An integrator is building a test bench for a customer's fluid power laboratory. The laboratory studies how several air-driven joints can be controlled together. It needs a three-finger pneumatic hand that closes round upright bottles and pipes, or pinches them between the fingertips.

Each finger needs three joints, all driven and measured separately. The hand must also feel the grip on each finger link and at the palm. Students work beside it, so it must not snap shut, and once vented its fingers must move by hand.

The bench has filtered air, nine proportional valves with two outlets each, 2 mm polyurethane tube and a 5 V sensor supply. It stands in a clean, dry room and runs a few hours a day. The hand bolts to an existing bracket, with its palm over the front edge.

The maker is a small precision engineering shop. It has lathes, mills, sheet-metal equipment and printers, and regular suppliers of castings, mouldings, grinding, heat treatment, coatings and circuit boards.

| Item | Target or limit |
|---|---|
| Quantity | 1 a year |
| Objects | 50 to 120 mm across, from 130 mm tall, up to 0.3 kg |
| Air | 0.5 MPa working, 0.7 MPa at most |
| Full travel of any joint | within 1 s |
| Joint speed | at most 350°/s, also when air returns after venting |
| Knock on a fingertip | 20 N downward, no damage |
| Height of hand | at most 125 mm |
| Mass, without valves | at most 1.5 kg |
| Analogue inputs | 24 |
| Bracket | two rows of seven M3 clearance holes, rows 45 mm apart, pitch 13.5 mm; at least eight screws, from below |
| Cost to make | about €9,000, without valves and controller |

# The design

**Letting the fingers pass each other**

The objects stand upright, so I set all nine hinges upright too. Weight then acts along the hinge axes and loads no drive. The drives only have to grip.

The first choice is where the fingers sit. With opposed fingers at one height, a 50 mm bottle against the palm stops the first joint, J1, at about 56°. J2 then stands 22.5 + 60 cos 56° = 56 mm from the centre line, with 90 mm of finger still beyond it to bend in behind the bottle. The two fingers would meet before they had closed round the bottle. I therefore stack three tiers, each a palm with one finger. The top and bottom fingers leave to one side and the middle one to the other, so it passes between them. All tiers are one module, and the middle one is turned over.

The links are 60, 45 and 45 mm long. With the tips parallel, their pads stand 11 + 120 cos(J1) mm apart. That makes 50 mm at 71° and 120 mm at 25°, with J2 making up the rest of 90°.

A tier is 36 mm high. On each side it has a 2 mm plate, a 3 mm lever and a 3 mm cheek, which leaves 20 mm for a drive. Three tiers with 2 mm gaps make 112 mm.

**Nine drives inside the links**

A 0.3 kg object weighs 2.94 N. At a pad friction of 0.6, each side of the pinch must press with 2.94 / (2 × 0.6) = 2.45 N. The tip pad is at most 127.7 mm from J1, so J1 needs 313 N·mm. J2 needs 166 N·mm and J3 needs 56 N·mm, which I raise to 100 for some margin.

Cylinders in the base, pulling cables, would make thin fingers. But the cables of J2 and J3 would cross J1, and every J1 movement would disturb the other two. That spoils separate control, so each cylinder goes in the link before its hinge.

A cylinder on a pivot with a 9 mm crank loses arm at the ends of a 90° swing: 9 × cos 45° = 6.4 mm. With a 12 mm bore that gives 288 N·mm, which is too little. A longer crank has the torque, but the cylinder and its fittings must swing. I fix the barrel and let its rod push a pin along a straight guide slot, 9 mm behind the hinge. The pin also runs in a slotted lever on the next link. The arm is then 9 mm at its least and 18 mm at both ends of J1 and J2.

I allow a fifth of the thrust for friction. At 0.5 MPa a 12 mm bore pushes 0.8 × 0.5 × 113 = 45 N, or 407 N·mm at J1. A 10 mm bore would give 283 N·mm and fail there. It suits J2, where 8 mm would leave only 9% in hand. J3 shares the 10 mm piston and gland.

J1 and J2 turn 90° on 18 mm of pin travel. The middle link is too short for the pin to start 9 mm short of its hinge, so J3's slot begins abreast of it and J3 stops at 56°.

I find no stock cylinder that fits 33 mm of body with this stroke, so I mill barrel and mount in one piece. It also holds the link's plates apart. At the gland seat the wall is 0.85 mm, and 0.7 MPa puts 0.7 × 13.3 / (2 × 0.85) = 5.5 MPa in it. Rod, piston and rod end screw together against shoulders, so no length is set by eye. Guide rollers stop at the slot ends, with the piston still about 0.5 mm from floor and gland.

Each air line has a 0.15 mm restrictor. Choked, it passes about 0.0177 mm² × 0.8 × 200 m/s = 2,800 mm³/s. That moves the pistons at 25 to 42 mm/s.

**Hinges for a knocked fingertip**

A 20 N knock, 150 mm from J1, becomes a couple between two bushes 33 mm apart: about 90 N on each. The bronze sees 90 / (2.5 × 1.8) = 20 MPa. The 2.47 mm journal, loaded 1.2 mm from its shoulder, sees about 73 MPa in bending. The shaft is thinnest at its 2.3 mm clip groove. The lever pushes back 2.4 mm from the bush load, and even the full 90 × 2.4 = 216 N·mm would make only about 181 MPa there. Hardened 420 stainless takes that easily.

A set screw clamps the upper lever to a flat on the shaft. The shaft turns a hollow potentiometer under the cheek, so the reading has no backlash from the drive. Contactless encoders would last longer, but they cost more and need more room.

Each link and palm has a rubber pad on a button that touches only the stud of a 50 N force sensor. That makes seven signals a tier.

**Thirteen lines in each tier**

Each tier has six tubes and seven sensor leads. Lines that slide through a joint wear and pull on their ends. I clamp them in every link they pass and in the palm, on rubber liners, and tie the tip's one lead to a post. Only the palm cylinder's own two tubes go without a clamp, as they don't move. Between clamps they have the length they need with the joint shut, and no bend that flexes is under 8 mm radius. The wing of each gland plate is a wall between the lines and the pin's track. The tubes end at a port block at the rear, and the leads at a small board with one output socket.

**Making one**

With one hand a year, casting or moulding tools would never pay. Printed nylon would save machining, but I want hard slot edges under the rollers and smooth bores under the O-rings. Laser-cut plates would still need countersinks, bush seats and dowel holes on the mill, so I mill them complete from sheet.

The fingers' and palms' outer plates, levers, cheeks and packers are 7075-T6, because rollers bear on them or they carry a finger forced against its stop. Cylinders, clamps, posts and the catch tray are 6061-T6. Left and right plates share one outline and differ in the countersunk face. Repeating one module three times keeps programs and fixtures few, which the cost aim needs.

Rollers, glands, pins and shafts are turned, and the pins and shafts are then hardened and ground. Fittings, O-rings, dowels, screws, sensors and connectors are bought.

**Closing it up, and opening it again**

I build the lower half of each link with its cylinder and hinge the halves together from the palm outward. Shafts and pins drop in from above. The lines are laid into the open finger. In the root and middle links the upper levers go on next, then the clamps and pads from the gripping side, and the upper plates close it. Each tier is screwed down while its palm is open, the bottom one into the catch tray and the others into the posts and port block of the one below. For a new seal, I open the link, free the lines, draw the slot pin and take the cylinder out. With two M1.6 screws and the gland plate off, the whole rod cartridge comes out of the barrel.

**What holds and what is still open**

I won't release the hand until a test has set its soft-start valve, and the pads' friction, the cost and the potentiometers' life are settled.

- **Objects:** sizes met by calculation, the hold still open. The pads reach 50 and 120 mm, and a pinch holds 2 × 3.2 × 0.6 = 3.8 N against 2.9 N at 0.5 MPa. The two fingers on one side must run at half force, or they push the third one back. The 0.6 is assumed, and has to be measured on the laboratory's bottles and pipes before release; below a friction of 0.46 the object slips. At 0.6 the hold is 1.3 times the weight, where friction grips usually get 2, and venting lets go altogether. The object therefore stands in a padded tray, milled from 10 mm plate and bolted between hand and bracket. The rim ends 2 mm below the fingers and 4 mm above the pad. It leaves 4 mm round the foot of any object, from the palm out to the fingertips. A tall pipe can still tip when the air goes; how tall is safe has to be found by test.
- **Air:** 0.5 MPa is enough for the grip. The barrels are lightly stressed at 0.7 MPa; tightness is to be tested.
- **Joints and sensing:** met. Nine cylinders use the nine valves, and 21 signals use 21 of the 24 inputs.
- **Moved by hand when vented:** to be tested. There are no gears or brakes, but the restrictors slow the venting.
- **Travel time:** J1 is slowest, at 18 / 25 = 0.7 s. To be tested.
- **Joint speed:** 42 mm/s on a 9 mm arm is 270°/s. To be tested, above all after venting, when the piston can squeeze thin air ahead of it and jump. Supply air at 0.6 MPa absolute swells up to sixfold in an empty cylinder, so that jump can pass 350°/s. So a soft-start valve goes into the bench's air line ahead of the nine valves, and the controller keeps all nine set to open the fingers until the line is full. How slowly it must fill has to be found by test.
- **Knock:** the J1 bushes and journals hold by calculation. The plates and forks are to be tested. A pushed finger may touch the next tier, or the tray's rim, across the 2 mm gap.
- **Height:** met, at 122 mm with the tray.
- **Mass:** about 1.4 kg by estimate, 0.3 kg of it for the tray, to be weighed.
- **Bracket:** met with fourteen screws. They go into the tray, where the threads are 10 mm deep; the base plate would give them only 2 mm, and the sensor board uses two of its holes. No screw may reach more than 10 mm in, or it meets the base plate.
- **Quantity:** one a year needs no special tooling.
- **Cost:** not costed, so the €9,000 aim isn't shown. Material, shop hours and bought parts must be priced before release. The repeated module, sheet-milled plates and potentiometers serve it. The nine special cylinders work against it.

The other weak spots are J3's short swing and the seals in the home-made cylinders, whose wear I can only learn by running them. The potentiometers wear too: I still have to turn a few hours a day into joint cycles and compare them with the rated life before the hand is released.

design.py (build123d, millimetres) builds the pieces and their assembly, and ends with product, the parts list, where each made piece names the folder of its shop programs. Its other words: bodies: what moves as one, the first standing still; joins: how the copies of a body hold; joints: a tree, each at 0 in the pose drawn; flexible: thin and springy; stops: copies that meet at the end of a range; loops: pins that close a linkage; cables: drawn only; order: each copy with the way it comes from, and how far; show: about six seconds of the product at work; stands: false if it is held, hung or bolted down; mounted: what a wall, door or bench holds; yearly: how many are made in a year; spec: the ratings, loads, sizes and flows of such a product; drives: what moves each axis; tools: tool points with their payload. Part 1 of 3:

FILE: design.py
"""Three-finger pneumatic hand: three stacked tiers, each a palm with one finger of three links.

A link's own frame has its origin on the hinge nearer the palm, x along the link, y toward
the back of the finger and z = 0 at half the tier's height.
"""
import math
from collections import defaultdict, namedtuple

from build123d import *


# ---------------------------------------------------------------- sizes
# Layers of a tier
TIER_HEIGHT, TIER_GAP = 36, 2
PLATE_T = 2
LEVER_T, CHEEK_T = 3, 3
PLATE_Z = TIER_HEIGHT / 2 - PLATE_T
LEVER_Z = PLATE_Z - LEVER_T
CHEEK_Z = LEVER_Z - CHEEK_T

# Links and joints
ROOT_LENGTH, MIDDLE_LENGTH, TIP_LENGTH = 60, 45, 45
HALF_WIDTH = 13.5
KNUCKLE_R, KNUCKLE_GAP = 10, 0.5
SOCKET_R = KNUCKLE_R + KNUCKLE_GAP
GUIDE_Y, ROLLER_D, SLOT_PLAY = 9, 5, 0.05
SLOT_W = ROLLER_D + SLOT_PLAY
LOBE_R = HALF_WIDTH - GUIDE_Y
ROOT_LEAN, ROOT_SWING = 45, 90  # J1 and J2: how far the lever's slot leans back, and the range
TIP_LEAN, TIP_SWING = 0, 56  # J3: its guide slot is shorter, and begins abreast of the hinge
STOP_GAP = 0.1  # forced shut, J1 and J2 land on the mitres of their plates
MITRE_X, MITRE_RUN = HALF_WIDTH + STOP_GAP, 7
TIP_NOTCH = ((-7.5, -HALF_WIDTH), (-4.5, -8.5))
SHOULDER_Y, SHOULDER_TOP = 3, 7
CORNER_R, INSIDE_R, SMALL_R, LOBE_FILLET_R = 1.5, 2, 1, 1.2

# Screws and holes
M3, M3_PITCH, M3_CLEAR = 3, 0.5, 3.4
M25, M25_PITCH = 2.5, 0.45
M16, M16_PITCH, M16_CLEAR = 1.6, 0.35, 1.8
FLAT_HEADS = {M3: (6, 1.7, 2), M16: (3, 0.96, 0.9)}  # DIN 7991 and DIN 965: head, its height, and key
SINK_D, M16_SINK_D = 6.6, 3.7  # DIN 74
HEAD_SUNK, M16_HEAD_SUNK = ((sink - d) / 2 - FLAT_HEADS[d][1] for d, sink in ((M3, SINK_D), (M16, M16_SINK_D)))
CAP_HEADS = {M3: (5.5, 2.5), M16: (3, 1.5)}  # ISO 4762: head and key
NUT_AF, NUT_T = 3.2, 1.3  # ISO 4032 M1.6
EAR_R = 3.5
M3_CORE, TAP_RUN_OUT, LEAD_IN, EDGE_CHAMFER = 2.5, 0.8, 0.3, 0.15
MOUNT_X, BACK_SCREW_Y, INNER_SCREW_Y = 18, 10, 2.5
ROW_Y, HEEL_SCREW_X, DOWEL_STEP = -4.5, 13.5, 7
DOWEL_D, DOWEL_LENGTH, DOWEL_FIT, DOWEL_SUNK = 3, 6, 0.02, 0.7  # ISO 2338, that much tight or free in their holes
DOWEL_TIGHT_D, DOWEL_FREE_D = DOWEL_D - DOWEL_FIT, DOWEL_D + DOWEL_FIT
ROOT_SCREW_X, MIDDLE_SCREW_X = 34.5, 29.5
PEG_HOLE_D, PEG_X, PEG_Y = 1, -5, 3.5

# Windows
WINDOW_X, WINDOW_TOP, WINDOW_FLOOR, WINDOW_R = 22.5, 11, -0.5, 2.2
ROOT_WINDOW = ((42.5, WINDOW_FLOOR), (43.5, 3.5), (45.5, 6), (45.5, WINDOW_TOP))
MIDDLE_WINDOW = ((27.5, WINDOW_FLOOR), (31, 6), (40.5, 6), (40.5, WINDOW_TOP))
MIDDLE_WINDOW_R = 6

# Fingertip
NOSE_X = TIP_LENGTH - HALF_WIDTH
NOSE_POST_R, NOSE_POST_ANGLE = 10, 67
HEEL_POST, HEEL_R = (10, -10), 3.5
TIP_SCREW_X = 23
TIP_SHOULDER = (16.5, 3.5)
TIP_WINDOW_X, TIP_WINDOW_STEP, TIP_WINDOW_R, TIP_WINDOW_LEDGE, LEDGE_R = 17, 26.5, 6.5, -1, 3
POST_D, POST_LENGTH = 5.5, 2 * PLATE_Z
POST_THREAD = 8

# Base
HINGE_X = 22.5
PALM_X = HINGE_X - ROOT_LENGTH  # the palm is laid out like a root link that starts here
BASE_HALF, BASE_REAR, BASE_REAR_R = 27, 121, 18
HEAD_HALF, HEAD_FRONT_R, NECK_R = 36, 17, 3
FIRST_ROW, ROW_PITCH, ROWS, POST_X, EDGE_X = 22.5, 13.5, 7, 9, 22.5
ROW_YS = [FIRST_ROW + k * ROW_PITCH for k in range(ROWS)]
REAR_ROW = FIRST_ROW + ROWS * ROW_PITCH
POST_SPOTS = [(POST_X if k % 2 else -POST_X, y) for k, y in enumerate(ROW_YS)]
FREE_SPOTS = [(-x, y) for x, y in POST_SPOTS]
EDGE_SPOTS = [(side * EDGE_X, y) for side in (-1, 1) for y in ROW_YS]
REAR_SPOTS = [(side * POST_X, REAR_ROW) for side in (-1, 1)]
SPACER_RIM = 5

# Catch tray: its basin leaves 4 mm round the foot of every object, from those at the palm to those between the fingertips
TRAY_H, TRAY_FLOOR, TRAY_YS, TRAY_R, TRAY_RIM, TRAY_PAD_R = 10, 2, (-77, -98), 64, 3, 63.5
TRAY_SEAT_Y, TRAY_REAR, TRAY_HOLE_D = FIRST_ROW - SPACER_RIM, ROW_YS[-1] + SPACER_RIM, 16

# Pads
PAD_PLATE_W, PAD_PLATE_Y, TAB_W = 19.5, -10, 16
TAB_PLAY = 0.15  # takes sheet that is 0.1 over its size
PALM_PAD_X, ROOT_PAD_X, MIDDLE_PAD_X = 36, 30, 24.5
TIP_PAD_X = (HEEL_POST[0] + NOSE_X + NOSE_POST_R * math.cos(math.radians(NOSE_POST_ANGLE))) / 2  # midway between two posts
PAD_D, PAD_PROUD, PAD_SCREW_R = 11, 5, 8
RUBBER_T, BUTTON_GAP, DOG_BONE_D, DOG_BONE_OUT = 2, 0.5, 1.6, 0.5  # the button stands that far off plate and board
PAD_HOLE_D = PAD_D + 2 * BUTTON_GAP
FORCE_W, FORCE_BOARD_T, FORCE_BODY_D, FORCE_T = 19.4, 1.2, 12, 3.2
FORCE_STUD_D, FORCE_STUD_H, BOND_GAP = 6, 3, 0.05

# Levers and cheeks
HUB_R, BRACE_W, TIP_LOBE_R, POCKET_R = 5.5, 3, 4, 1.6
TONGUE_RELIEF, FORK_PLAY, SLOT_OVERRUN = 0.6, 0.4, 0.3  # the tongues have end play between the bushes' flanges, also in thin sheet
TONGUE_T = LEVER_T - TONGUE_RELIEF
CHEEK_BACK, CHEEK_NECK_X, CHEEK_BORE = 8, -9, 3.7
CHEEK_NOTCH_X, BOSS_R, TOE_SEAT, PACKER_RIM = 22, 3, 2.5, 4
INNER_EDGE_Y = ROW_Y - BOSS_R

# Hinge: a shouldered shaft in two flanged bronze bushes, with an E-clip DIN 6799 2.3
SEAT_D, SHAFT_D, SHAFT_JOURNAL_D = 5.5, 3, 2.5
BUSH_TIGHT, FLANGE_D, FLANGE_T, SHAFT_PLAY, RUNNING_PLAY = 0.03, 7.5, 0.45, 0.015, 0.03
SHAFT_SHOULDER_Z, SHAFT_LENGTH = LEVER_Z + TONGUE_T, TIER_HEIGHT - 0.4
HUB_BORE, SHAFT_FLAT, SHAFT_FLAT_Z = 3.5, 1.25, 7.7  # the shaft's seats in levers and sensor: 3.485 round, 2.99 across the flat
SET_SCREW_LENGTH, SET_SCREW_KEY = 4, 0.7
GROOVE_D, GROOVE_W, CLIP_D, CLIP_T, CLIP_MOUTH, CLIP_GAP = 2.3, 0.65, 6, 0.6, 1.94, 0.4
CLIP_Z = -CHEEK_Z + CLIP_GAP + CLIP_T / 2
ANGLE_T, ANGLE_W, ANGLE_TAIL, ROTOR_D, ROTOR_T = 2, 11, 8, 5, 1.8
ROTOR_BORE, ROTOR_ACROSS = 3.5, 3  # the stock D hole of 11 mm position sensors; it passes over the journal
WAIST_Z = CHEEK_Z - ANGLE_T

# Slot pin: each journal carries a plain roller in the lever and a flanged one in the guide slot
PIN_D, JOURNAL_D, PIN_SHOULDER_Z = 3, 2, LEVER_Z
ROLLER_PLAY, ROLLER_FLANGE_D, ROLLER_FLANGE_T, LEVER_ROLLER_W = 0.05, 6.5, 0.35, 2.5
LEVER_ROLLER_Z, GUIDE_ROLLER_Z = PIN_SHOULDER_Z + ROLLER_PLAY, PLATE_Z - ROLLER_PLAY
GUIDE_ROLLER_W = PLATE_T + ROLLER_PLAY
EYE_D, EYE_T, EYE_BACK, EYE_FRONT, EYE_COLLAR, EYE_CHAMFER = 5, 2.5, 3, 3, 0.8, 0.6
EYE_SLOT_W, EYE_FLOAT = 3.02, 0.15  # the pin floats sideways in the rod end, so the guide slots never bend the rod

# Cylinders, double-acting. No catalogue size fits the links, so each is milled in one piece with its mount
BARREL_X, BARREL_WALL, REAR_WALL, END_PLAY = 12, 1.5, 3.5, 0.5
PISTON_T, PISTON_PLAY, GLAND_LENGTH, GLAND_PLAY = 4, 0.08, 6.5, 0.04
GLAND_BODY, GLAND_STEP, GLAND_NECK_STEP, GLAND_RING_DEPTH = 4.5, 0.65, 0.5, 2.5  # the front port's air passes round the neck
BORE_RELIEF, RELIEF_DEPTH = 0.4, 6.2  # the front airway opens here, where the piston's O-ring passes without touching
SEAL_LEAD, SEAL_RAMP = 20, 0.8  # the cones that O-rings are pushed over: degrees, and their length at mouth and rod
SEAL_SLOPE = math.tan(math.radians(SEAL_LEAD))
ROD_D, ROD_THREAD, ROD_STUD, RELIEF_D, RELIEF_W = 4, 5.7, 5, 1.8, 1
ROD_AF, ROD_FLAT_LENGTH = 3.5, 3  # for a 3.5 spanner; the flats stop short of the rod's O-ring
KEY_AF, KEY_DEPTH, KEY_PILOT_D, KEY_PILOT_DEPTH = 2.55, 2, 2.6, 2.6  # in the piston's back, for a 2.5 hexagon key
PISTON_CORD, PISTON_GROOVE_W, GLAND_CORD, GLAND_GROOVE_W = 1.5, 2, 1, 1.4  # O-rings and their grooves
SLIDING_SQUEEZE, STATIC_SQUEEZE = 0.12, 0.2  # of the cord
GLAND_SCREW_Y, GLAND_EAR_R, GLAND_THREAD = 8.3, 1.6, 4.8
GUARD_T, GUARD_Y, GUARD_HALF, GUARD_LENGTH = 1.5, 5.7, 9.8, 21  # the wing of the gland plate
GUARD_FOOT_T, GUARD_FOOT_R, GUARD_HOLE_D = 1, 5.5, 5.4
PORT_RIB, PORT_FLAT, PORT_THREAD, PORT_DEPTH, PORT_BOSS_R = 5, 2.5, 3, 3.8, 2.8
NOSE_STEP, POST_NOTCH_W, POST_NOTCH_DEPTH = 2.8, 6, 0.5  # the port rib makes room for the lines, and in the palm for a post
MOUNT_T, MOUNT_RIM, MOUNT_THREAD, MOUNT_ROUND, PALM_MOUNT_SPREAD = 6, 3, 6.7, 2, 5.5
SPIGOT_D, PALM_SPIGOT_D, SPIGOT_H = 4.6, 3, 2.8
STUD_LENGTH, BARB_D, BARB_LENGTH, BARB_AF, BARB_HEX, AIRWAY_D, BANJO_BORE = 2.2, 1.6, 4, 4.5, 2.5, 0.8, 1.2
ELBOW_D, ELBOW_H, ELBOW_AXIS, ELBOW_REACH, ELBOW_SWIVEL = 4.6, 5.7, 2.6, 6, 26
ORIFICE_D, ORIFICE_FLOW = 0.15, 2800  # mm3 a second when choked: 25 to 42 mm/s at the pistons, so they need no cushions
BLOCK_SIDES, BLOCK_T, PORT_PITCH, PORT_SHIFT = (-12.5, 6), 7, 7, -0.5
PORT_SPOTS = [(PORT_SHIFT + side * PORT_PITCH / 2, row * PORT_PITCH) for row in (-1, 0, 1) for side in (-1, 1)]

# Sensor board, with JST SH sockets
BOARD_T, BOARD_OUT, BOARD_IN, BOARD_END, BOARD_R, BOARD_HOLE_D = 1.6, 4, 9.5, 3.2, 2, 3.2
STANDOFF_D, STANDOFF_H = 6, 2.5
BOARD_SPAN = ROW_YS[-1] - ROW_YS[0]
SOCKET_PITCH, SOCKET_FIRST, SOCKET_Y, OUTPUT_X, CHANNELS = 8, -32, -0.6, 27.5, 7
SOCKET_XS = [SOCKET_FIRST + k * SOCKET_PITCH for k in range(CHANNELS)]
SOCKET_H, SOCKET_DEPTH, SOCKET_MOUTH, PLUG_H, PLUG_IN, PLUG_OUT, PLUG_TIGHT = 2.9, 4.25, 2.6, 1.8, 3, 2, 0.04

# Tubes (polyurethane 2 x 1.2, least radius 5) and leads (high-flex, three cores): each keeps to a lane, its height in the tier
TUBE_D, LEAD_D, CORE_D, BEND_DIAMETERS = 2, 1, 0.8, 3.05
FLEX_R, PALM_TURN_R = 8, 10  # no line that moves is bent to less than 8: 8 diameters of a lead, 4 of a tube
BEHIND_SHAFT, BEHIND_TIP_SHAFT, TIP_LANE = 4.2, 3, 6.8
TUBE_LANES = (-4.2, -2.1, 0, 2.1)  # in the palm: front ports of the middle and the root link, then their rear ports in reverse
LEAD_LANES = (-8, -6.9, -5.8, 3.7, 4.8, 5.9, 7)  # in the palm: pads from the palm outward, then angle sensors from J3 inward
LANE_SPREAD, PAD_LEAD_Z = 1.4, -8.3  # in a link the lanes part round elbow, barb and clamp screw
SWERVE, SWERVE_END_X, BELLY_RUN, MOST_BELLY, LINE_FINENESS = 16, 19, 12, 7, 0.02
PALM_RUN_Y, ROOT_RUN_Y, TIP_TURN_Z = -2, -2.6, 1.5  # where the slack lies with the joint shut
PLUG_RUN, PORT_RUN, FAN_YS, FAN_REACH, LOOP_OUT, LOOP_STEP, LOOP_SWEEP = 35.5, (78.5, 89.5), (22, 34), 3.5, 5, 2.5, 1.1
COIL_XS, COIL_Y, COIL_STEP, COIL_R = (58, 31), 94, 6, 20  # the spare tube that hangs beside the middle tier
TIE_W, TIE_T, TIE_HEAD, TIE_Z, TIE_TURN, TIE_BITE = 2.5, 0.8, 4, -8.5, 135, 0.1
TIE_LEAD = (POST_D + LEAD_D) / 2

# Clamps: a bar is screwed down solid on a land of each cylinder, and presses every line into a rubber liner
CLAMP_W, CLAMP_T, LINER_T, CLAMP_BITE, CLAMP_THREAD = 5, 5.5, 2, 0.4, 3.2  # about 8 N on each lead
CLAMP_X, LAND_HALF, CLAMP_RIB, CLAMP_PLAY, CLAMP_LIP, LIP_DEPTH = 23.7, 8.8, 2.45, 0.2, 0.8, 1  # in a link
PALM_CLAMP_Y, PALM_LAND_H, PALM_LAND_HALF, PALM_CHANNEL, PALM_CLAMP_SCREW = 15, 3, 12.5, 8.6, 10.5
LINER_L, PALM_LINER_L, TUBE_ROOM = 6.2, 17, 1.05

# Ratings, in MPa, kg and V
PRESSURE, TOP_PRESSURE, PAYLOAD, VOLTS = 0.5, 0.7, 0.3, 5
EFFICIENCY = 0.8  # left by O-rings, rollers and bushes
# N mm at J1, J2 and J3 that pinch the payload between the tip pads of straight fingers, at a friction of 0.6; N down on a fingertip
WANTED_TORQUES, KNOCK = (315, 170, 100), 20

TIERS = {"bottom": (-1, (21, 59, 56)), "middle": (1, (37, 35, 9)), "top": (-1, (13.5, 30, 47.5))}

LOW = (Align.CENTER, Align.CENTER, Align.MIN)
HIGH = (Align.CENTER, Align.CENTER, Align.MAX)


# ---------------------------------------------------------------- shared geometry
def polar(radius, angle, centre=(0, 0)):
    return centre[0] + radius * math.cos(math.radians(angle)), centre[1] + radius * math.sin(math.radians(angle))


def pin_x(angle, lean):
    """Where the slot pin stands along its guide, from the hinge, at a joint angle."""
    return GUIDE_Y * math.tan(math.radians(angle - lean))


def on_socket(y):
    return math.sqrt(SOCKET_R**2 - y**2), y


def flank(centre, radius):
    """The straight from the underside of a lever's hub to that of a circle further along it."""
    normal = math.degrees(math.atan2(centre[1], centre[0]) - math.acos((HUB_R - radius) / math.hypot(*centre)))
    return polar(HUB_R, normal), polar(radius, normal, centre)


def corners(sketch, *points):
    """The sketch's vertices nearest to the points."""
    return [sketch.vertices().sort_by_distance((*point, 0))[0] for point in points]


def end_rims(part, radius):
    """The two outermost circular edges of that radius."""
    rims = part.edges().filter_by(GeomType.CIRCLE).filter_by(lambda edge: abs(edge.radius - radius) < 1e-6).sort_by(Axis.Z)
    return [rims[0], rims[-1]]


def hull(*circles):
    """Circles (x, y, radius), anticlockwise, and the straights that touch them."""
    pairs = list(zip(circles, circles[1:] + circles[:1]))
    normals = [math.degrees(math.atan2(b[1] - a[1], b[0] - a[0]) - math.acos((a[2] - b[2]) / math.dist(a[:2], b[:2]))) for a, b in pairs]
    with BuildSketch() as outline:
        with BuildLine():
            for (a, b), before, normal in zip(pairs, normals[-1:] + normals, normals):
                if a[2]:
                    CenterArc(a[:2], a[2], before, (normal - before) % 360)
                Line(polar(a[2], normal, a), polar(b[2], normal, b))
        make_face()
    return outline.sketch


def tip_posts():
    nose = [polar(NOSE_POST_R, angle, (NOSE_X, 0)) for angle in (0, NOSE_POST_ANGLE, -NOSE_POST_ANGLE)]
    return [*nose, HEEL_POST]


MOUNT_SCREWS = [(MOUNT_X, BACK_SCREW_Y), (MOUNT_X, INNER_SCREW_Y)]
PALM_MOUNT_SCREWS = [(MOUNT_X, GUIDE_Y + side * PALM_MOUNT_SPREAD) for side in (1, -1)]
TIP_SCREWS = [(TIP_SCREW_X, BACK_SCREW_Y), (TIP_SCREW_X, INNER_SCREW_Y)]
HEEL_SCREW = (HEEL_SCREW_X, ROW_Y)
ROOT_NOTCH = ((-MITRE_X, -HALF_WIDTH), (MITRE_RUN - MITRE_X, MITRE_RUN - HALF_WIDTH))

# What differs between the links that carry a cylinder
PALM = dict(name="Palm", length=ROOT_LENGTH, lean=ROOT_LEAN, swing=ROOT_SWING, screw_x=ROOT_SCREW_X, pad_x=PALM_PAD_X, notch=ROOT_NOTCH, bore=12, stroke=19)
ROOT = dict(name="Root", length=ROOT_LENGTH, lean=ROOT_LEAN, swing=ROOT_SWING, screw_x=ROOT_SCREW_X, pad_x=ROOT_PAD_X, notch=ROOT_NOTCH, bore=10, stroke=19)
MIDDLE = dict(name="Middle", length=MIDDLE_LENGTH, lean=TIP_LEAN, swing=TIP_SWING, screw_x=MIDDLE_SCREW_X, pad_x=MIDDLE_PAD_X, notch=TIP_NOTCH, bore=10, stroke=14.5)


def guide_ends(link):
    return [(link["length"] + pin_x(angle, link["lean"]), GUIDE_Y) for angle in (0, link["swing"])]


def guide_slot(link):
    return slot_between(*guide_ends(link), SLOT_W)


def cheek_screws(link):
    return [HEEL_SCREW, (link["screw_x"], ROW_Y)]


def dowel_spots(link):
    return [(x + DOWEL_STEP, y) for x, y in cheek_screws(link)]


def peg_spots(link):
    return [(link["length"] + PEG_X, side * PEG_Y) for side in (1, -1)]


def shifted(points, dx):
    return [(x + dx, y) for x, y in points]


def slot_between(a, b, width):
    with BuildSketch() as slot:
        SlotCenterPoint(((a[0] + b[0]) / 2, (a[1] + b[1]) / 2), b, width)
    return slot.sketch


def tab_slot(x):
    """The tab's corners reach into the round ends."""
    y, width = PAD_PLATE_Y - PLATE_T / 2, PLATE_T + TAB_PLAY
    half = (TAB_W + TAB_PLAY - math.sqrt(width**2 - PLATE_T**2)) / 2
    return slot_between((x - half, y), (x + half, y), width)


def knuckle_end(link, start):
    """The far end of a plate, from x = start on: notch, round knuckle and the lobe of the guide slot."""
    hinge, lobe, under = link["length"], guide_ends(link)[1], GUIDE_Y - LOBE_R
    foot, apex = shifted(link["notch"], hinge)
    neck = [(hinge, under), (lobe[0], under)] if lobe[0] - hinge > KNUCKLE_R else [(hinge, 0), lobe]
    with BuildSketch() as end:
        Polygon((start, -HALF_WIDTH), foot, apex, *neck, (lobe[0], HALF_WIDTH), (start, HALF_WIDTH), align=None)
        with Locations((hinge, 0)):
            Circle(KNUCKLE_R)
        with Locations(lobe):
            Circle(LOBE_R)
        fillet(corners(end, foot, apex), INSIDE_R)
        fillet(corners(end, (hinge + GUIDE_Y, under)), LOBE_FILLET_R)
    return end.sketch


# ---------------------------------------------------------------- outer plates
def base_outline():
    far = -HEAD_HALF
    with BuildSketch() as outline:
        with Locations((PALM_X, 0)):
            add(knuckle_end(PALM, far - PALM_X))
        with Locations((0, HALF_WIDTH)):
            Rectangle(2 * BASE_HALF, BASE_REAR - HALF_WIDTH, align=(Align.CENTER, Align.MIN))
        fillet(corners(outline, (-BASE_HALF, BASE_REAR), (BASE_HALF, BASE_REAR)), BASE_REAR_R)
        fillet(corners(outline, (-BASE_HALF, HALF_WIDTH), (BASE_HALF, HALF_WIDTH)), NECK_R)
        fillet(corners(outline, (far, HALF_WIDTH)), LOBE_R)
        fillet(corners(outline, (far, -HALF_WIDTH)), HEAD_FRONT_R)
    return outline.sketch


def base_plate(left):
    with BuildPart() as plate:
        extrude(base_outline(), PLATE_T)
        extrude(Pos(PALM_X, 0) * guide_slot(PALM), PLATE_T, mode=Mode.SUBTRACT)
        extrude(tab_slot(PALM_X + PALM_PAD_X), PLATE_T, mode=Mode.SUBTRACT)
        with Locations((0, 0, PLATE_T)):
            with Locations((HINGE_X, 0)):
                Hole(SEAT_D / 2)
            with Locations(*POST_SPOTS, *FREE_SPOTS, *shifted(cheek_screws(PALM), PALM_X)):
                CounterSinkHole(M3_CLEAR / 2, SINK_D / 2, counter_sink_angle=90)
            with Locations(*EDGE_SPOTS):
                Hole(M3 / 2)
            with Locations(*REAR_SPOTS, *shifted(dowel_spots(PALM), PALM_X)):
                Hole(DOWEL_FREE_D / 2)
            with Locations(*shifted(peg_spots(PALM), PALM_X)):
                Hole(PEG_HOLE_D / 2)
        chamfer(end_rims(plate, SEAT_D / 2)[0], LEAD_IN)
        if left:
            mirror(about=Plane.YZ, mode=Mode.REPLACE)
    return plate.part


def link_outline(link):
    ear = MOUNT_X - EAR_R
    heel = (MITRE_X - MITRE_RUN, MITRE_RUN - HALF_WIDTH)
    with BuildSketch() as outline:
        add(knuckle_end(link, WINDOW_X))
        Polygon(heel, (MITRE_X, -HALF_WIDTH), (WINDOW_X, -HALF_WIDTH), (WINDOW_X, HALF_WIDTH), (ear, HALF_WIDTH), (ear, SHOULDER_TOP), on_socket(SHOULDER_Y), (0, 0), align=None)
        Circle(SOCKET_R, mode=Mode.SUBTRACT)
        fillet(corners(outline, (ear, HALF_WIDTH)), EAR_R)
        fillet(corners(outline, (ear, SHOULDER_TOP), (MITRE_X, -HALF_WIDTH), heel), INSIDE_R)
        fillet(corners(outline, on_socket(SHOULDER_Y)), CORNER_R)
    return outline.sketch


def link_window(link):
    far_side = MIDDLE_WINDOW if link is MIDDLE else ROOT_WINDOW
    near_side = [(WINDOW_X, WINDOW_TOP), (WINDOW_X, WINDOW_FLOOR)]
    with BuildSketch() as window:
        Polygon(*near_side, *far_side, align=None)
        fillet(corners(window, far_side[1]), MIDDLE_WINDOW_R)
        fillet(corners(window, *near_side, far_side[0], *far_side[2:]), WINDOW_R)
    return window.sketch


def link_plate(link, left):
    with BuildPart() as plate:
        extrude(link_outline(link), PLATE_T)
        extrude(link_window(link), PLATE_T, mode=Mode.SUBTRACT)
        extrude(guide_slot(link), PLATE_T, mode=Mode.SUBTRACT)
        extrude(tab_slot(link["pad_x"]), PLATE_T, mode=Mode.SUBTRACT)
        with Locations((0, 0, PLATE_T)):
            with Locations((link["length"], 0)):
                Hole(SEAT_D / 2)
            with Locations(*MOUNT_SCREWS, *cheek_screws(link)):
                CounterSinkHole(M3_CLEAR / 2, SINK_D / 2, counter_sink_angle=90)
            with Locations(*dowel_spots(link)):
                Hole(DOWEL_FREE_D / 2)
            with Locations(*peg_spots(link)):
                Hole(PEG_HOLE_D / 2)
        chamfer(end_rims(plate, SEAT_D / 2)[0], LEAD_IN)
        if left:
            mirror(about=Plane.YZ, mode=Mode.REPLACE)
    return plate.part


def tip_outline():
    ear, heel = TIP_SCREW_X - EAR_R, HEEL_POST[0] - HEEL_R
    shoulder = on_socket(TIP_SHOULDER[1])
    with BuildSketch() as outline:
        Polygon((heel, -HALF_WIDTH), (NOSE_X, -HALF_WIDTH), (NOSE_X, HALF_WIDTH), (ear, HALF_WIDTH), (ear, SHOULDER_TOP), TIP_SHOULDER, (heel, shoulder[1]), align=None)
        fillet(corners(outline, (heel, -HALF_WIDTH)), HEEL_R)
        with Locations((NOSE_X, 0)):
            Circle(HALF_WIDTH)
        Circle(SOCKET_R, mode=Mode.SUBTRACT)
        fillet(corners(outline, (ear, HALF_WIDTH), (ear, SHOULDER_TOP), TIP_SHOULDER), EAR_R)
        fillet(corners(outline, shoulder), SMALL_R)
    return outline.sketch


def tip_window():
    near = [(TIP_WINDOW_STEP, TIP_WINDOW_R), (TIP_WINDOW_X, TIP_WINDOW_LEDGE), (TIP_WINDOW_X, -TIP_WINDOW_R)]
    ledge = (TIP_WINDOW_STEP, TIP_WINDOW_LEDGE)
    with BuildSketch() as window:
        with BuildLine():
            Polyline((NOSE_X, TIP_WINDOW_R), near[0], ledge, *near[1:], (NOSE_X, -TIP_WINDOW_R))
            ThreePointArc((NOSE_X, -TIP_WINDOW_R), (NOSE_X + TIP_WINDOW_R, 0), (NOSE_X, TIP_WINDOW_R))
        make_face()
        fillet(corners(window, ledge), LEDGE_R)
        fillet(corners(window, *near), WINDOW_R)
    return window.sketch


def tip_plate(left):
    with BuildPart() as plate:
        extrude(tip_outline(), PLATE_T)
        extrude(tip_window(), PLATE_T, dir=(0, 0, 1), mode=Mode.SUBTRACT)
        extrude(tab_slot(TIP_PAD_X), PLATE_T, mode=Mode.SUBTRACT)
        with Locations((0, 0, PLATE_T)):
            with Locations(*TIP_SCREWS, *tip_posts()):
                CounterSinkHole(M3_CLEAR / 2, SINK_D / 2, counter_sink_angle=90)
        if left:
            mirror(about=Plane.YZ, mode=Mode.REPLACE)
    return plate.part


def make_base_plate_right():
    return base_plate(left=False)


def make_base_plate_left():
    return base_plate(left=True)


def make_root_plate_right():
    return link_plate(ROOT, left=False)


def make_root_plate_left():
    return link_plate(ROOT, left=True)


def make_middle_plate_right():
    return link_plate(MIDDLE, left=False)


def make_middle_plate_left():
    return link_plate(MIDDLE, left=True)


def make_tip_plate_right():
    return tip_plate(left=False)


def make_tip_plate_left():
    return tip_plate(left=True)


# ---------------------------------------------------------------- levers, cheeks and packers
def pin_reach(driver):
    """How far from the hinge the slot pin gets."""
    return max(math.hypot(x - driver["length"], y) for x, y in guide_ends(driver))


def lever_slot(driver):
    way = 90 + driver["lean"]
    return slot_between(polar(GUIDE_Y - SLOT_OVERRUN, way), polar(pin_reach(driver) + SLOT_OVERRUN, way), SLOT_W)


def toe(link):
    """The strip of a lever or packer that lies between cheek and plate, and shares their two screws and two dowels."""
    return slot_between(HEEL_SCREW, dowel_spots(link)[1], 2 * BOSS_R)


def lever_outline(link):
    lobe = polar(pin_reach(ROOT), 90 + ROOT_LEAN)
    waist = (WINDOW_X, ROW_Y + BOSS_R)
    with BuildSketch() as outline:
        Polygon(*flank(HEEL_SCREW, BOSS_R), HEEL_SCREW, (WINDOW_X, ROW_Y), (WINDOW_X, HALF_WIDTH), (lobe[0], HALF_WIDTH), lobe, (0, 0), align=None)
        add(toe(link))
        add(slot_between((0, 0), lobe, 2 * LOBE_R))
        Circle(HUB_R)
        fillet(corners(outline, waist, (WINDOW_X, HALF_WIDTH), (-HUB_R, 0)), INSIDE_R)
    return outline.sketch


def lever_window():
    ear, brace, arm = MOUNT_X - EAR_R, HALF_WIDTH - BRACE_W, LOBE_R * math.sqrt(2)
    with BuildSketch() as window:
        Polygon((arm - SHOULDER_Y, SHOULDER_Y), on_socket(SHOULDER_Y), (ear, SHOULDER_TOP), (ear, brace), (arm - brace, brace), align=None)
        fillet(window.vertices(), POCKET_R)
    return window.sketch


def tip_lever_outline():
    ledge = (TIP_WINDOW_STEP, TIP_WINDOW_LEDGE)
    with BuildSketch() as outline:
        Polygon(*flank((TIP_WINDOW_X, TIP_WINDOW_LEDGE), 0), ledge, (TIP_WINDOW_STEP, HALF_WIDTH), (0, HALF_WIDTH), (0, 0), align=None)
        add(slot_between((0, 0), (0, pin_reach(MIDDLE)), 2 * TIP_LOBE_R))
        Circle(HUB_R)
        fillet(corners(outline, ledge), LEDGE_R)
        fillet(corners(outline, (TIP_WINDOW_STEP, HALF_WIDTH), (TIP_LOBE_R, HALF_WIDTH), (-TIP_LOBE_R, TIP_LOBE_R), (TIP_WINDOW_X, TIP_WINDOW_LEDGE)), INSIDE_R)
    return outline.sketch


def tip_lever_window():
    ear, brace = TIP_SCREW_X - EAR_R, HALF_WIDTH - BRACE_W
    with BuildSketch() as window:
        Polygon((TIP_LOBE_R, TIP_SHOULDER[1]), TIP_SHOULDER, (ear, SHOULDER_TOP), (ear, brace), (TIP_LOBE_R, brace), align=None)
        fillet(window.vertices(), POCKET_R)
    return window.sketch


def tongue_step(screw_x):
    ear, far = screw_x - EAR_R, HALF_WIDTH + EAR_R
    return [(SOCKET_R, -SOCKET_R), (SOCKET_R, SHOULDER_TOP), (ear, (SHOULDER_TOP + GUIDE_Y) / 2), (ear, far)]


def tongue(screw_x):
    """The part of a lever that runs under the plate of the link before it."""
    edge, far = tongue_step(screw_x), 2 * HALF_WIDTH
    with BuildSketch() as area:
        Polygon((-far, edge[0][1]), *edge, (edge[-1][0], far), (-far, far), align=None)
    return area.sketch


def lever(link, left):
    """For the root or the middle link; without a link, for the fingertip."""
    with BuildPart() as part:
        extrude(lever_outline(link) if link else tip_lever_outline(), LEVER_T)
        extrude(Pos(Z=LEVER_T) * tongue(MOUNT_X if link else TIP_SCREW_X), -TONGUE_RELIEF, mode=Mode.SUBTRACT)
        extrude(lever_window() if link else tip_lever_window(), LEVER_T, mode=Mode.SUBTRACT)
        extrude(lever_slot(ROOT if link else MIDDLE), LEVER_T, mode=Mode.SUBTRACT)
        Hole(HUB_BORE / 2)
        chamfer(end_rims(part, HUB_BORE / 2)[0], LEAD_IN)
        with Locations(Plane.XZ * Pos(0, TONGUE_T / 2)):
            Cylinder(M16 / 2, 2 * HUB_R, align=LOW, mode=Mode.SUBTRACT)  # for the set screw
        holes = {SPIGOT_D: MOUNT_SCREWS, M3_CLEAR: cheek_screws(link), DOWEL_TIGHT_D: dowel_spots(link)} if link else {M3: TIP_SCREWS}
        for diameter, spots in holes.items():
            with Locations(*spots):
                Hole(diameter / 2)
        if left:
            mirror(about=Plane.YZ, mode=Mode.REPLACE)
    return part.part


def make_lever_right():
    return lever(ROOT, left=False)


def make_lever_left():
    return lever(ROOT, left=True)


def make_short_lever_right():
    return lever(MIDDLE, left=False)


def make_short_lever_left():
    return lever(MIDDLE, left=True)


def make_tip_lever_right():
    return lever(None, left=False)


def make_tip_lever_left():
    return lever(None, left=True)


def fork_x(link):
    """Where a cheek leaves the toe, and steps back from the next link's lever."""
    return dowel_spots(link)[1][0] + TOE_SEAT


def cheek_outline(link):
    hinge, notch = link["length"], (CHEEK_NOTCH_X, ROW_Y + BOSS_R)
    front = [(hinge + INNER_EDGE_Y, INNER_EDGE_Y), (hinge - HUB_R, -HUB_R)]
    back = [(hinge + CHEEK_NECK_X, HUB_R), (hinge + CHEEK_NECK_X + HUB_R - CHEEK_BACK, CHEEK_BACK), (CHEEK_NOTCH_X, CHEEK_BACK)]
    with BuildSketch() as outline:
        Polygon((HEEL_SCREW_X, INNER_EDGE_Y), *front, (hinge, -HUB_R), (hinge, HUB_R), *back, notch, (HEEL_SCREW_X, notch[1]), align=None)
        with Locations(HEEL_SCREW):
            Circle(BOSS_R)
        with Locations((hinge, 0)):
            Circle(HUB_R)
        fillet(corners(outline, *front, *back, notch), INSIDE_R)
    return outline.sketch


def cheek(link, left):
    """The inner half of the fork that takes the next link's lever."""
    with BuildPart() as part:
        extrude(cheek_outline(link), CHEEK_T)
        with Locations((fork_x(link), 0, CHEEK_T)):
            Box(link["length"], 2 * HALF_WIDTH, FORK_PLAY, align=(Align.MIN, Align.CENTER, Align.MAX), mode=Mode.SUBTRACT)
        with Locations((link["length"], 0)):
            Hole(CHEEK_BORE / 2)
        with Locations(*cheek_screws(link)):
            Hole(M3 / 2)
        with Locations(*dowel_spots(link)):
            Hole(DOWEL_TIGHT_D / 2)
        with Locations(*peg_spots(link)):
            Hole(M16 / 2)
        if left:
            mirror(about=Plane.YZ, mode=Mode.REPLACE)
    return part.part


def make_long_cheek_right():
    return cheek(ROOT, left=False)


def make_long_cheek_left():
    return cheek(ROOT, left=True)


def make_short_cheek_right():
    return cheek(MIDDLE, left=False)


def make_short_cheek_left():
    return cheek(MIDDLE, left=True)


def packer_outline():
    side, far, back, arm = HEEL_SCREW_X - BOSS_R, MOUNT_X + PACKER_RIM, 2 * GUIDE_Y + SMALL_R, ROW_Y + BOSS_R
    with BuildSketch() as outline:
        add(toe(PALM))
        Polygon((far, ROW_Y), (far, back), (side, back), (side, ROW_Y), align=None)
        fillet(corners(outline, (far, arm), (far, back), (side, back)), INSIDE_R)
    return outline.sketch


def packer(left):  # stands in for a lever in the palm, and carries its cylinder
    with BuildPart() as part:
        extrude(packer_outline(), LEVER_T)
        with Locations(*cheek_screws(PALM)):
            Hole(M3_CLEAR / 2)
        with Locations(*dowel_spots(PALM)):
            Hole(DOWEL_TIGHT_D / 2)
        with Locations((MOUNT_X, GUIDE_Y)):
            Hole(PALM_SPIGOT_D / 2)
        with Locations(*[(x, y, LEVER_T) for x, y in PALM_MOUNT_SCREWS]):
            CounterSinkHole(M3_CLEAR / 2, SINK_D / 2, counter_sink_angle=90)
        if left:
            mirror(about=Plane.YZ, mode=Mode.REPLACE)
    return part.part


def make_packer_right():
    return packer(left=False)


def make_packer_left():
    return packer(left=True)


# ---------------------------------------------------------------- cylinders
# Each lies along z from its rear face, with x toward the back of the finger.
GLAND_SCREWS = [(0, side * GLAND_SCREW_Y) for side in (1, -1)]
MOUNT_Z = MOUNT_X - BARREL_X
LAND_Z = CLAMP_X + CLAMP_W / 2 - BARREL_X
PALM_CLAMP_SCREWS = [(PALM_CLAMP_Y - GUIDE_Y, side * PALM_CLAMP_SCREW) for side in (1, -1)]
POST_NOTCH_Z = POST_SPOTS[0][0] - PALM_X - BARREL_X


def barrel_length(link):
    return REAR_WALL + PISTON_T + link["stroke"] + GLAND_LENGTH


def gland_seat(link):
    return link["bore"] + 2 * GLAND_STEP


def port_x(link):
    """The face of the port rib: toward the rear of the base in the palm, toward the gripping side in a link."""
    return (link["bore"] / 2 + PORT_RIB) * (1 if link is PALM else -1)


def port_seats(link):
    """Rear and front port. A link's rear port is in its end face, in line with the tube that comes round the shaft."""
    on_rib = lambda z: Plane((port_x(link), 0, z), x_dir=(0, 0, -1), z_dir=(port_x(link), 0, 0))
    rear = on_rib(REAR_WALL + END_PLAY) if link is PALM else Plane((BEHIND_SHAFT - GUIDE_Y, 0, 0), x_dir=(0, 1, 0), z_dir=(0, 0, -1))
    return rear, on_rib(barrel_length(link) - (GLAND_BODY + RELIEF_DEPTH) / 2)


def clamp_seats(link):
    """Where the clamp's screws enter the land: on the tail in the palm, beside the mount in a link."""
    if link is PALM:
        return [Plane((x, y, -PALM_LAND_H), z_dir=(0, 0, -1)) for x, y in PALM_CLAMP_SCREWS]
    return [Plane((port_x(link), 0, CLAMP_X - BARREL_X), z_dir=(-1, 0, 0))]


def barrel_circle(link):
    return 0, 0, link["bore"] / 2 + BARREL_WALL


def rib_circles(link):
    side = math.copysign(1, port_x(link))
    return [(port_x(link) - side * SMALL_R, side * y, SMALL_R) for y in (-PORT_FLAT, PORT_FLAT)]


def gland_ears():
    return [(*at, GLAND_EAR_R) for at in GLAND_SCREWS]


def barrel_outline(link):
    upper, lower = gland_ears()
    first, second = (upper, lower) if link is PALM else (lower, upper)
    return hull(*rib_circles(link), first, barrel_circle(link), second)


def nose_outline(link):
    upper, lower = gland_ears()
    return barrel_outline(link) if link is PALM else hull(lower, barrel_circle(link), upper, barrel_circle(link))


def land_outline(link):
    if link is PALM:
        with BuildSketch() as land:
            with Locations((PALM_CLAMP_Y - GUIDE_Y, 0)):
                Rectangle(CLAMP_W, 2 * PALM_LAND_HALF)
        return land.sketch
    upper, lower = gland_ears()
    return hull((port_x(link), LAND_HALF, 0), (port_x(link), -LAND_HALF, 0), lower, barrel_circle(link), upper)


def tail_outline(link):
    if link is not PALM:
        return hull(barrel_circle(link), (BEHIND_SHAFT - GUIDE_Y, 0, PORT_BOSS_R))
    front, back, half = PALM_CLAMP_Y - GUIDE_Y - CLAMP_W / 2, PALM_CLAMP_Y - GUIDE_Y + CLAMP_W / 2, PALM_LAND_HALF
    return hull(*rib_circles(link), (back, half, 0), (front, half, 0), barrel_circle(link), (front, -half, 0), (back, -half, 0))


def mount_screws(link):
    return PALM_MOUNT_SCREWS if link is PALM else MOUNT_SCREWS


def mount_sides(link):
    outer, inner = (y - GUIDE_Y for _, y in mount_screws(link))
    return inner - MOUNT_RIM if link is PALM else port_x(link), outer + MOUNT_RIM


def mount_outline(link):
    front, back = mount_sides(link)
    bulge = rib_circles(link) if link is PALM else [barrel_circle(link)]
    return hull((front, LEVER_Z, 0), (front, -LEVER_Z, 0), (back, -LEVER_Z, 0), *bulge, (back, LEVER_Z, 0))


def spigots(link):
    """Their diameter and their places along x. They set the two levers or packers in line."""
    return (PALM_SPIGOT_D - RUNNING_PLAY, [0]) if link is PALM else (SPIGOT_D - RUNNING_PLAY, [y - GUIDE_Y for _, y in MOUNT_SCREWS])


def bore_section(link):
    """Half the bore, hanging from the nose: lead-in and seat of the gland, the relief, the piston's lead-in and its working bore."""
    bore, seat, floor = link["bore"] / 2, gland_seat(link) / 2, REAR_WALL - barrel_length(link)
    mouth = [(seat + SEAL_RAMP * SEAL_SLOPE, 0), (seat, -SEAL_RAMP), (seat, -GLAND_BODY)]
    relief = [(bore + BORE_RELIEF, -GLAND_BODY), (bore + BORE_RELIEF, -RELIEF_DEPTH), (bore, -RELIEF_DEPTH - BORE_RELIEF / SEAL_SLOPE)]
    with BuildSketch(Plane.XZ) as section:
        Polygon(*reversed([(0, 0), *mouth, *relief, (bore, floor), (0, floor)]), align=None)
    return section.sketch


def cylinder(link):
    length, (spigot_d, spigot_xs) = barrel_length(link), spigots(link)
    on_ends = lambda xs, y: [Plane((x, side * y, MOUNT_Z), z_dir=(0, side, 0)) for x in xs for side in (1, -1)]
    with BuildPart() as body:
        extrude(tail_outline(link), MOUNT_Z, dir=(0, 0, 1))
        extrude(Pos(Z=MOUNT_Z) * mount_outline(link), MOUNT_T / 2, both=True)
        if link is PALM:
            extrude(land_outline(link), PALM_LAND_H, dir=(0, 0, -1))
        else:
            fillet(body.edges().filter_by(Axis.Y).group_by(Axis.X)[0].sort_by(Axis.Z)[0], MOUNT_ROUND)  # the lines pass this edge
            extrude(Pos(Z=MOUNT_Z) * land_outline(link), LAND_Z - MOUNT_Z, dir=(0, 0, 1))
        extrude(Pos(Z=MOUNT_Z) * barrel_outline(link), length - NOSE_STEP - MOUNT_Z, dir=(0, 0, 1))
        extrude(Pos(Z=length) * nose_outline(link), NOSE_STEP, dir=(0, 0, -1))
        with Locations(*on_ends(spigot_xs, LEVER_Z)):
            Cylinder(spigot_d / 2, SPIGOT_H, align=LOW)
        ends = body.edges().filter_by(GeomType.CIRCLE).group_by(lambda edge: round(abs(edge.arc_center.Y), 3))
        chamfer(ends[-1], LEAD_IN)
        revolve(Pos(Z=length) * bore_section(link), Axis.Z, mode=Mode.SUBTRACT)
        with Locations(*[(x, y, length) for x, y in GLAND_SCREWS]):
            CounterBoreHole((M16 - M16_PITCH) / 2, M16 / 2, GLAND_THREAD, GLAND_THREAD + TAP_RUN_OUT)
        with Locations(*clamp_seats(link)):
            Cylinder(M16 / 2, CLAMP_THREAD, align=HIGH, mode=Mode.SUBTRACT)
            Cylinder((M16 - M16_PITCH) / 2, CLAMP_THREAD + TAP_RUN_OUT, align=HIGH, mode=Mode.SUBTRACT)
        with Locations(*on_ends([y - GUIDE_Y for _, y in mount_screws(link)], LEVER_Z if link is PALM else LEVER_Z + SPIGOT_H)):
            Cylinder(M3 / 2, MOUNT_THREAD, align=HIGH, mode=Mode.SUBTRACT)
            Cylinder(M3_CORE / 2, MOUNT_THREAD + TAP_RUN_OUT, align=HIGH, mode=Mode.SUBTRACT)
        with Locations(*port_seats(link)):
            Cylinder(M3 / 2, PORT_THREAD, align=HIGH, mode=Mode.SUBTRACT)
            Cylinder(M3_CORE / 2, PORT_DEPTH, align=HIGH, mode=Mode.SUBTRACT)
        with Locations(*port_seats(link)[link is not PALM:]):
            Cylinder(AIRWAY_D / 2, PORT_RIB + END_PLAY, align=HIGH, mode=Mode.SUBTRACT)  # the piston's O-ring touches neither airway
        if link is PALM:
            with Locations((port_x(link), 0, POST_NOTCH_Z)):
                Box(2 * POST_NOTCH_DEPTH, 2 * LEVER_Z, POST_NOTCH_W, mode=Mode.SUBTRACT)
    return body.part


def make_palm_cylinder():
    return cylinder(PALM)


def make_root_cylinder():
    return cylinder(ROOT)


def make_middle_cylinder():
    return cylinder(MIDDLE)


def screw_stud():
    """An M2.5 stud with its relief, from z = 0 up."""
    with BuildPart() as stud:
        Cylinder(RELIEF_D / 2, RELIEF_W, align=LOW)
        with Locations((0, 0, RELIEF_W)):
            Cylinder(M25 / 2, ROD_STUD - RELIEF_W, align=LOW)
        chamfer(end_rims(stud, M25 / 2)[1], LEAD_IN)
    return stud.part


def piston_groove(link):
    return link["bore"] - 2 * PISTON_CORD * (1 - SLIDING_SQUEEZE)


def piston(link):  # its face is z = 0
    radius = (link["bore"] - PISTON_PLAY) / 2
    with BuildPart() as part:
        Cylinder(radius, PISTON_T, align=HIGH)
        chamfer(end_rims(part, radius), EDGE_CHAMFER)
        with Locations((0, 0, -PISTON_T / 2)):
            Cylinder(link["bore"], PISTON_GROOVE_W, mode=Mode.SUBTRACT)
            Cylinder(piston_groove(link) / 2, PISTON_GROOVE_W)
        add(screw_stud())
        with Locations((0, 0, -PISTON_T)):
            Cylinder(KEY_PILOT_D / 2, KEY_PILOT_DEPTH, align=LOW, mode=Mode.SUBTRACT)
        with BuildSketch(Plane.XY.offset(-PISTON_T)):
            RegularPolygon(KEY_AF / 2, 6, major_radius=False)
        extrude(amount=KEY_DEPTH, mode=Mode.SUBTRACT)
    return part.part


def make_piston_12():
    return piston(PALM)


def make_piston_10():
    return piston(ROOT)


def rod_length(link):
    """With the finger straight the piston stands clear of the cylinder's floor; shut, clear of the gland."""
    return guide_ends(link)[0][0] - EYE_BACK - (BARREL_X + REAR_WALL + END_PLAY + PISTON_T)


def piston_rod(link):
    """The gland goes on from the piston's end, over the long cone; the spanner flats are at the other."""
    radius, length = (ROD_D - RUNNING_PLAY) / 2, rod_length(link)
    with BuildPart() as rod:
        Cylinder(radius, length)
        chamfer(end_rims(rod, radius)[1], LEAD_IN)
        chamfer(end_rims(rod, radius)[0], SEAL_RAMP * SEAL_SLOPE, SEAL_RAMP, reference=rod.faces().sort_by(Axis.Z)[0])
        with Locations(*[(0, side * (ROD_AF + ROD_D) / 2, length / 2) for side in (1, -1)]):
            Box(ROD_D, ROD_D, ROD_FLAT_LENGTH, align=HIGH, mode=Mode.SUBTRACT)
        with Locations(*[Plane((0, 0, side * length / 2), z_dir=(0, 0, side)) for side in (1, -1)]):
            Cylinder(M25 / 2, ROD_THREAD, align=HIGH, mode=Mode.SUBTRACT)
            Cylinder((M25 - M25_PITCH) / 2, ROD_THREAD + TAP_RUN_OUT, align=HIGH, mode=Mode.SUBTRACT)
    return rod.part


def make_long_piston_rod():
    return piston_rod(ROOT)

def make_short_piston_rod():
    return piston_rod(MIDDLE)


ROD_GROOVE_D = ROD_D - RUNNING_PLAY + 2 * GLAND_CORD * (1 - SLIDING_SQUEEZE)


def gland_groove(link):
    return gland_seat(link) - 2 * GLAND_CORD * (1 - STATIC_SQUEEZE)


def gland_neck(link):
    return link["bore"] - 2 * GLAND_NECK_STEP


def gland(link):  # guides the rod, and holds one O-ring on it and one in the barrel
    radius, face = (gland_seat(link) - GLAND_PLAY) / 2, GLAND_LENGTH / 2
    with BuildPart() as part:
        Cylinder(gland_neck(link) / 2, GLAND_LENGTH)
        with Locations((0, 0, face)):
            Cylinder(radius, GLAND_BODY, align=HIGH)
        chamfer([*end_rims(part, radius), end_rims(part, gland_neck(link) / 2)[0]], EDGE_CHAMFER)
        with Locations((0, 0, face - GLAND_RING_DEPTH)):
            Cylinder(link["bore"], GLAND_GROOVE_W, mode=Mode.SUBTRACT)
            Cylinder(gland_groove(link) / 2, GLAND_GROOVE_W)
        Hole(ROD_D / 2)
        chamfer(end_rims(part, ROD_D / 2), EDGE_CHAMFER)
        Cylinder(ROD_GROOVE_D / 2, GLAND_GROOVE_W, mode=Mode.SUBTRACT)
    return part.part


def make_gland_12():
    return gland(PALM)


def make_gland_10():
    return gland(ROOT)


GUARD_X = GUARD_Y - GUIDE_Y


def gland_plate_outline():
    upper, lower = [(*at, GUARD_HALF - GLAND_SCREW_Y) for at in GLAND_SCREWS]
    return hull((GUARD_X, GUARD_HALF, 0), (GUARD_X, -GUARD_HALF, 0), lower, (0, 0, GUARD_FOOT_R), upper)


def make_gland_plate():
    """It goes on over the rod end and holds the gland in. Its wing is a smooth wall between the lines and the slot pin's track."""
    with BuildPart() as plate:
        extrude(gland_plate_outline(), GUARD_FOOT_T, dir=(0, 0, 1))
        with Locations((GUARD_X, 0)):
            Box(GUARD_T, 2 * GUARD_HALF, GUARD_LENGTH, align=(Align.MIN, Align.CENTER, Align.MIN))
        chamfer(plate.edges().filter_by(Axis.Y).group_by(Axis.Z)[-1].sort_by(Axis.X)[0], LEAD_IN)
        Hole(GUARD_HOLE_D / 2)
        with Locations(*GLAND_SCREWS):
            Hole(M16_CLEAR / 2)
    return plate.part


# ---------------------------------------------------------------- clamps for tubes and leads
# The land is z = 0, the lines run along x, and y is up.
def spread(lane):
    """The lane in a link of a line that has this one in the palm."""
    return lane + math.copysign(LANE_SPREAD, lane) if lane else 0


def clamp_floor(diameter):
    return LINER_T - CLAMP_BITE + diameter


def clamp_channels(link):
    """Each as (from y, to y, height): a shallow one for the leads, with a deeper one in it for the tubes."""
    leads, tubes = clamp_floor(LEAD_D), clamp_floor(TUBE_D)
    if link is PALM:
        return [(-PALM_CHANNEL, PALM_CHANNEL, leads), (TUBE_LANES[0] - TUBE_ROOM, TUBE_LANES[-1] + TUBE_ROOM, tubes)]
    side = LAND_HALF + CLAMP_PLAY
    return [
        (-side, side, 0), (-side, -CLAMP_RIB, leads), (CLAMP_RIB, side, leads),
        (spread(TUBE_LANES[0]) - TUBE_ROOM, -CLAMP_RIB, tubes), (CLAMP_RIB, spread(TUBE_LANES[-1]) + TUBE_ROOM, tubes),
    ]


def clamp_sizes(link):
    """Half its length, its lowest z, and its screws. A link's has one screw, and two lips that keep it from turning."""
    if link is PALM:
        return LEVER_Z, 0, [(0, y) for _, y in PALM_CLAMP_SCREWS]
    return LAND_HALF + CLAMP_PLAY + CLAMP_LIP, -LIP_DEPTH, [(0, 0)]


def clamp(link):
    half, bottom, screws = clamp_sizes(link)
    with BuildPart() as bar:
        with Locations((0, 0, bottom)):
            Box(CLAMP_W, 2 * half, CLAMP_T - bottom, align=LOW)
        for start, end, height in clamp_channels(link):
            with Locations((0, (start + end) / 2, height)):
                Box(CLAMP_W, end - start, CLAMP_T, align=HIGH, mode=Mode.SUBTRACT)
        chamfer(bar.edges().filter_by(Axis.Y).filter_by_position(Axis.Z, LINER_T, CLAMP_T - LEAD_IN), LEAD_IN)  # where the lines leave
        with Locations(*[(x, y, CLAMP_T) for x, y in screws]):
            CounterSinkHole(M16_CLEAR / 2, M16_SINK_D / 2, counter_sink_angle=90)
    return bar.part


def make_link_clamp():
    return clamp(ROOT)


def make_palm_clamp():
    return clamp(PALM)


def liner_outline(length):
    with BuildSketch() as outline:
        Rectangle(CLAMP_W, length)
    return outline.sketch


def liner(length):
    with BuildPart() as part:
        extrude(liner_outline(length), LINER_T)
    return part.part


def make_link_liner():
    return liner(LINER_L)


def make_palm_liner():
    return liner(PALM_LINER_L)


# ---------------------------------------------------------------- other flat and milled pieces
PAD_SCREWS = [polar(PAD_SCREW_R, angle) for angle in (0, 90, 180)]
PAD_SHOULDER = PLATE_Z - TAB_PLAY / 2
DOG_BONES = [(sx * (TAB_W / 2 + DOG_BONE_OUT), sy * (PAD_SHOULDER + DOG_BONE_OUT)) for sx in (-1, 1) for sy in (-1, 1)]


def pad_plate_outline():
    with BuildSketch() as outline:
        Rectangle(PAD_PLATE_W, 2 * PAD_SHOULDER)
        Rectangle(TAB_W, TIER_HEIGHT - TAB_PLAY)
    return outline.sketch


def make_pad_plate():
    with BuildPart() as plate:
        extrude(pad_plate_outline(), PLATE_T)
        Hole(PAD_HOLE_D / 2)
        with Locations(*PAD_SCREWS):
            Hole(M16_CLEAR / 2)
        with Locations(*DOG_BONES):
            Hole(DOG_BONE_D / 2)  # lets the shoulders seat
    return plate.part


def spacer_outline():
    with BuildSketch() as outline:
        with Locations((0, FIRST_ROW - SPACER_RIM)):
            RectangleRounded(2 * (POST_X + SPACER_RIM), BASE_REAR - FIRST_ROW + SPACER_RIM, SPACER_RIM, align=(Align.CENTER, Align.MIN))
    return outline.sketch


def make_tier_spacer():
    with BuildPart() as spacer:
        extrude(spacer_outline(), TIER_GAP)
        with Locations(*POST_SPOTS, *FREE_SPOTS):
            Hole(M3_CLEAR / 2)
        with Locations(*REAR_SPOTS):
            Hole(DOWEL_TIGHT_D / 2)
    return spacer.part


def tray_basin(radius):
    return slot_between((0, TRAY_YS[0]), (0, TRAY_YS[1]), 2 * radius)


def tray_outline():
    with BuildSketch() as outline:
        add(tray_basin(TRAY_R + TRAY_RIM))
        with Locations((0, TRAY_YS[0])):
            Rectangle(2 * BASE_HALF, TRAY_REAR - TRAY_YS[0], align=(Align.CENTER, Align.MIN))
        fillet(corners(outline, *[(side * BASE_HALF, y) for side in (-1, 1) for y in (TRAY_YS[0] + TRAY_R, TRAY_REAR)]), NECK_R)
    return outline.sketch


def make_catch_tray():
    """It lies between hand and bracket, and takes the screws of both. Only its seat touches the hand; the rest stays clear of the fingers."""
    with BuildPart() as tray:
        extrude(tray_outline(), TRAY_H, dir=(0, 0, 1))
        with Locations((0, TRAY_SEAT_Y, TRAY_H)):
            Box(4 * TRAY_R, 4 * TRAY_R, TIER_GAP, align=(Align.CENTER, Align.MAX, Align.MAX), mode=Mode.SUBTRACT)
        extrude(Pos(Z=TRAY_FLOOR) * tray_basin(TRAY_R), TRAY_H, dir=(0, 0, 1), mode=Mode.SUBTRACT)
        with Locations(*POST_SPOTS, *EDGE_SPOTS):  # the bottom tier is turned over, so its free holes lie here
            Hole(M3 / 2)
        with Locations(*FREE_SPOTS[:-1]):  # to save weight
            Hole(TRAY_HOLE_D / 2)
    return tray.part


def make_tray_pad():
    with BuildPart() as pad:
        extrude(tray_basin(TRAY_PAD_R), RUBBER_T, dir=(0, 0, 1))
    return pad.part


def block_outline():
    with BuildSketch() as outline:
        with Locations((sum(BLOCK_SIDES) / 2, 0)):
            RectangleRounded(BLOCK_SIDES[1] - BLOCK_SIDES[0], POST_LENGTH, SMALL_R)
    return outline.sketch


def make_port_block():  # six M3 air ports, straight through; it stands in for the last post
    with BuildPart() as block:
        extrude(block_outline(), BLOCK_T)
        with Locations(*PORT_SPOTS):
            Hole(M3 / 2)
        with Locations(*[Plane((POST_SPOTS[-1][0], side * POST_LENGTH / 2, BLOCK_T / 2), z_dir=(0, side, 0)) for side in (1, -1)]):
            Cylinder(M3 / 2, POST_THREAD, align=HIGH, mode=Mode.SUBTRACT)
            Cylinder(M3_CORE / 2, POST_THREAD + TAP_RUN_OUT, align=HIGH, mode=Mode.SUBTRACT)
    return block.part


BOARD_HOLES = [(side * BOARD_SPAN / 2, 0) for side in (-1, 1)]


def make_sensor_board():
    with BuildPart() as board:
        with BuildSketch():
            with Locations((0, (BOARD_IN - BOARD_OUT) / 2)):
                RectangleRounded(BOARD_SPAN + 2 * BOARD_END, BOARD_IN + BOARD_OUT, BOARD_R)
        extrude(amount=BOARD_T)
        with Locations(*BOARD_HOLES):
            Hole(BOARD_HOLE_D / 2)
    return board.part


# ---------------------------------------------------------------- turned pieces
def make_post():
    with BuildPart() as post:
        Cylinder(POST_D / 2, POST_LENGTH)
        chamfer(end_rims(post, POST_D / 2), LEAD_IN)
        with Locations(*[Plane((0, 0, side * POST_LENGTH / 2), z_dir=(0, 0, side)) for side in (1, -1)]):
            Cylinder(M3 / 2, POST_THREAD, align=HIGH, mode=Mode.SUBTRACT)
            Cylinder(M3_CORE / 2, POST_THREAD + TAP_RUN_OUT, align=HIGH, mode=Mode.SUBTRACT)
    return post.part
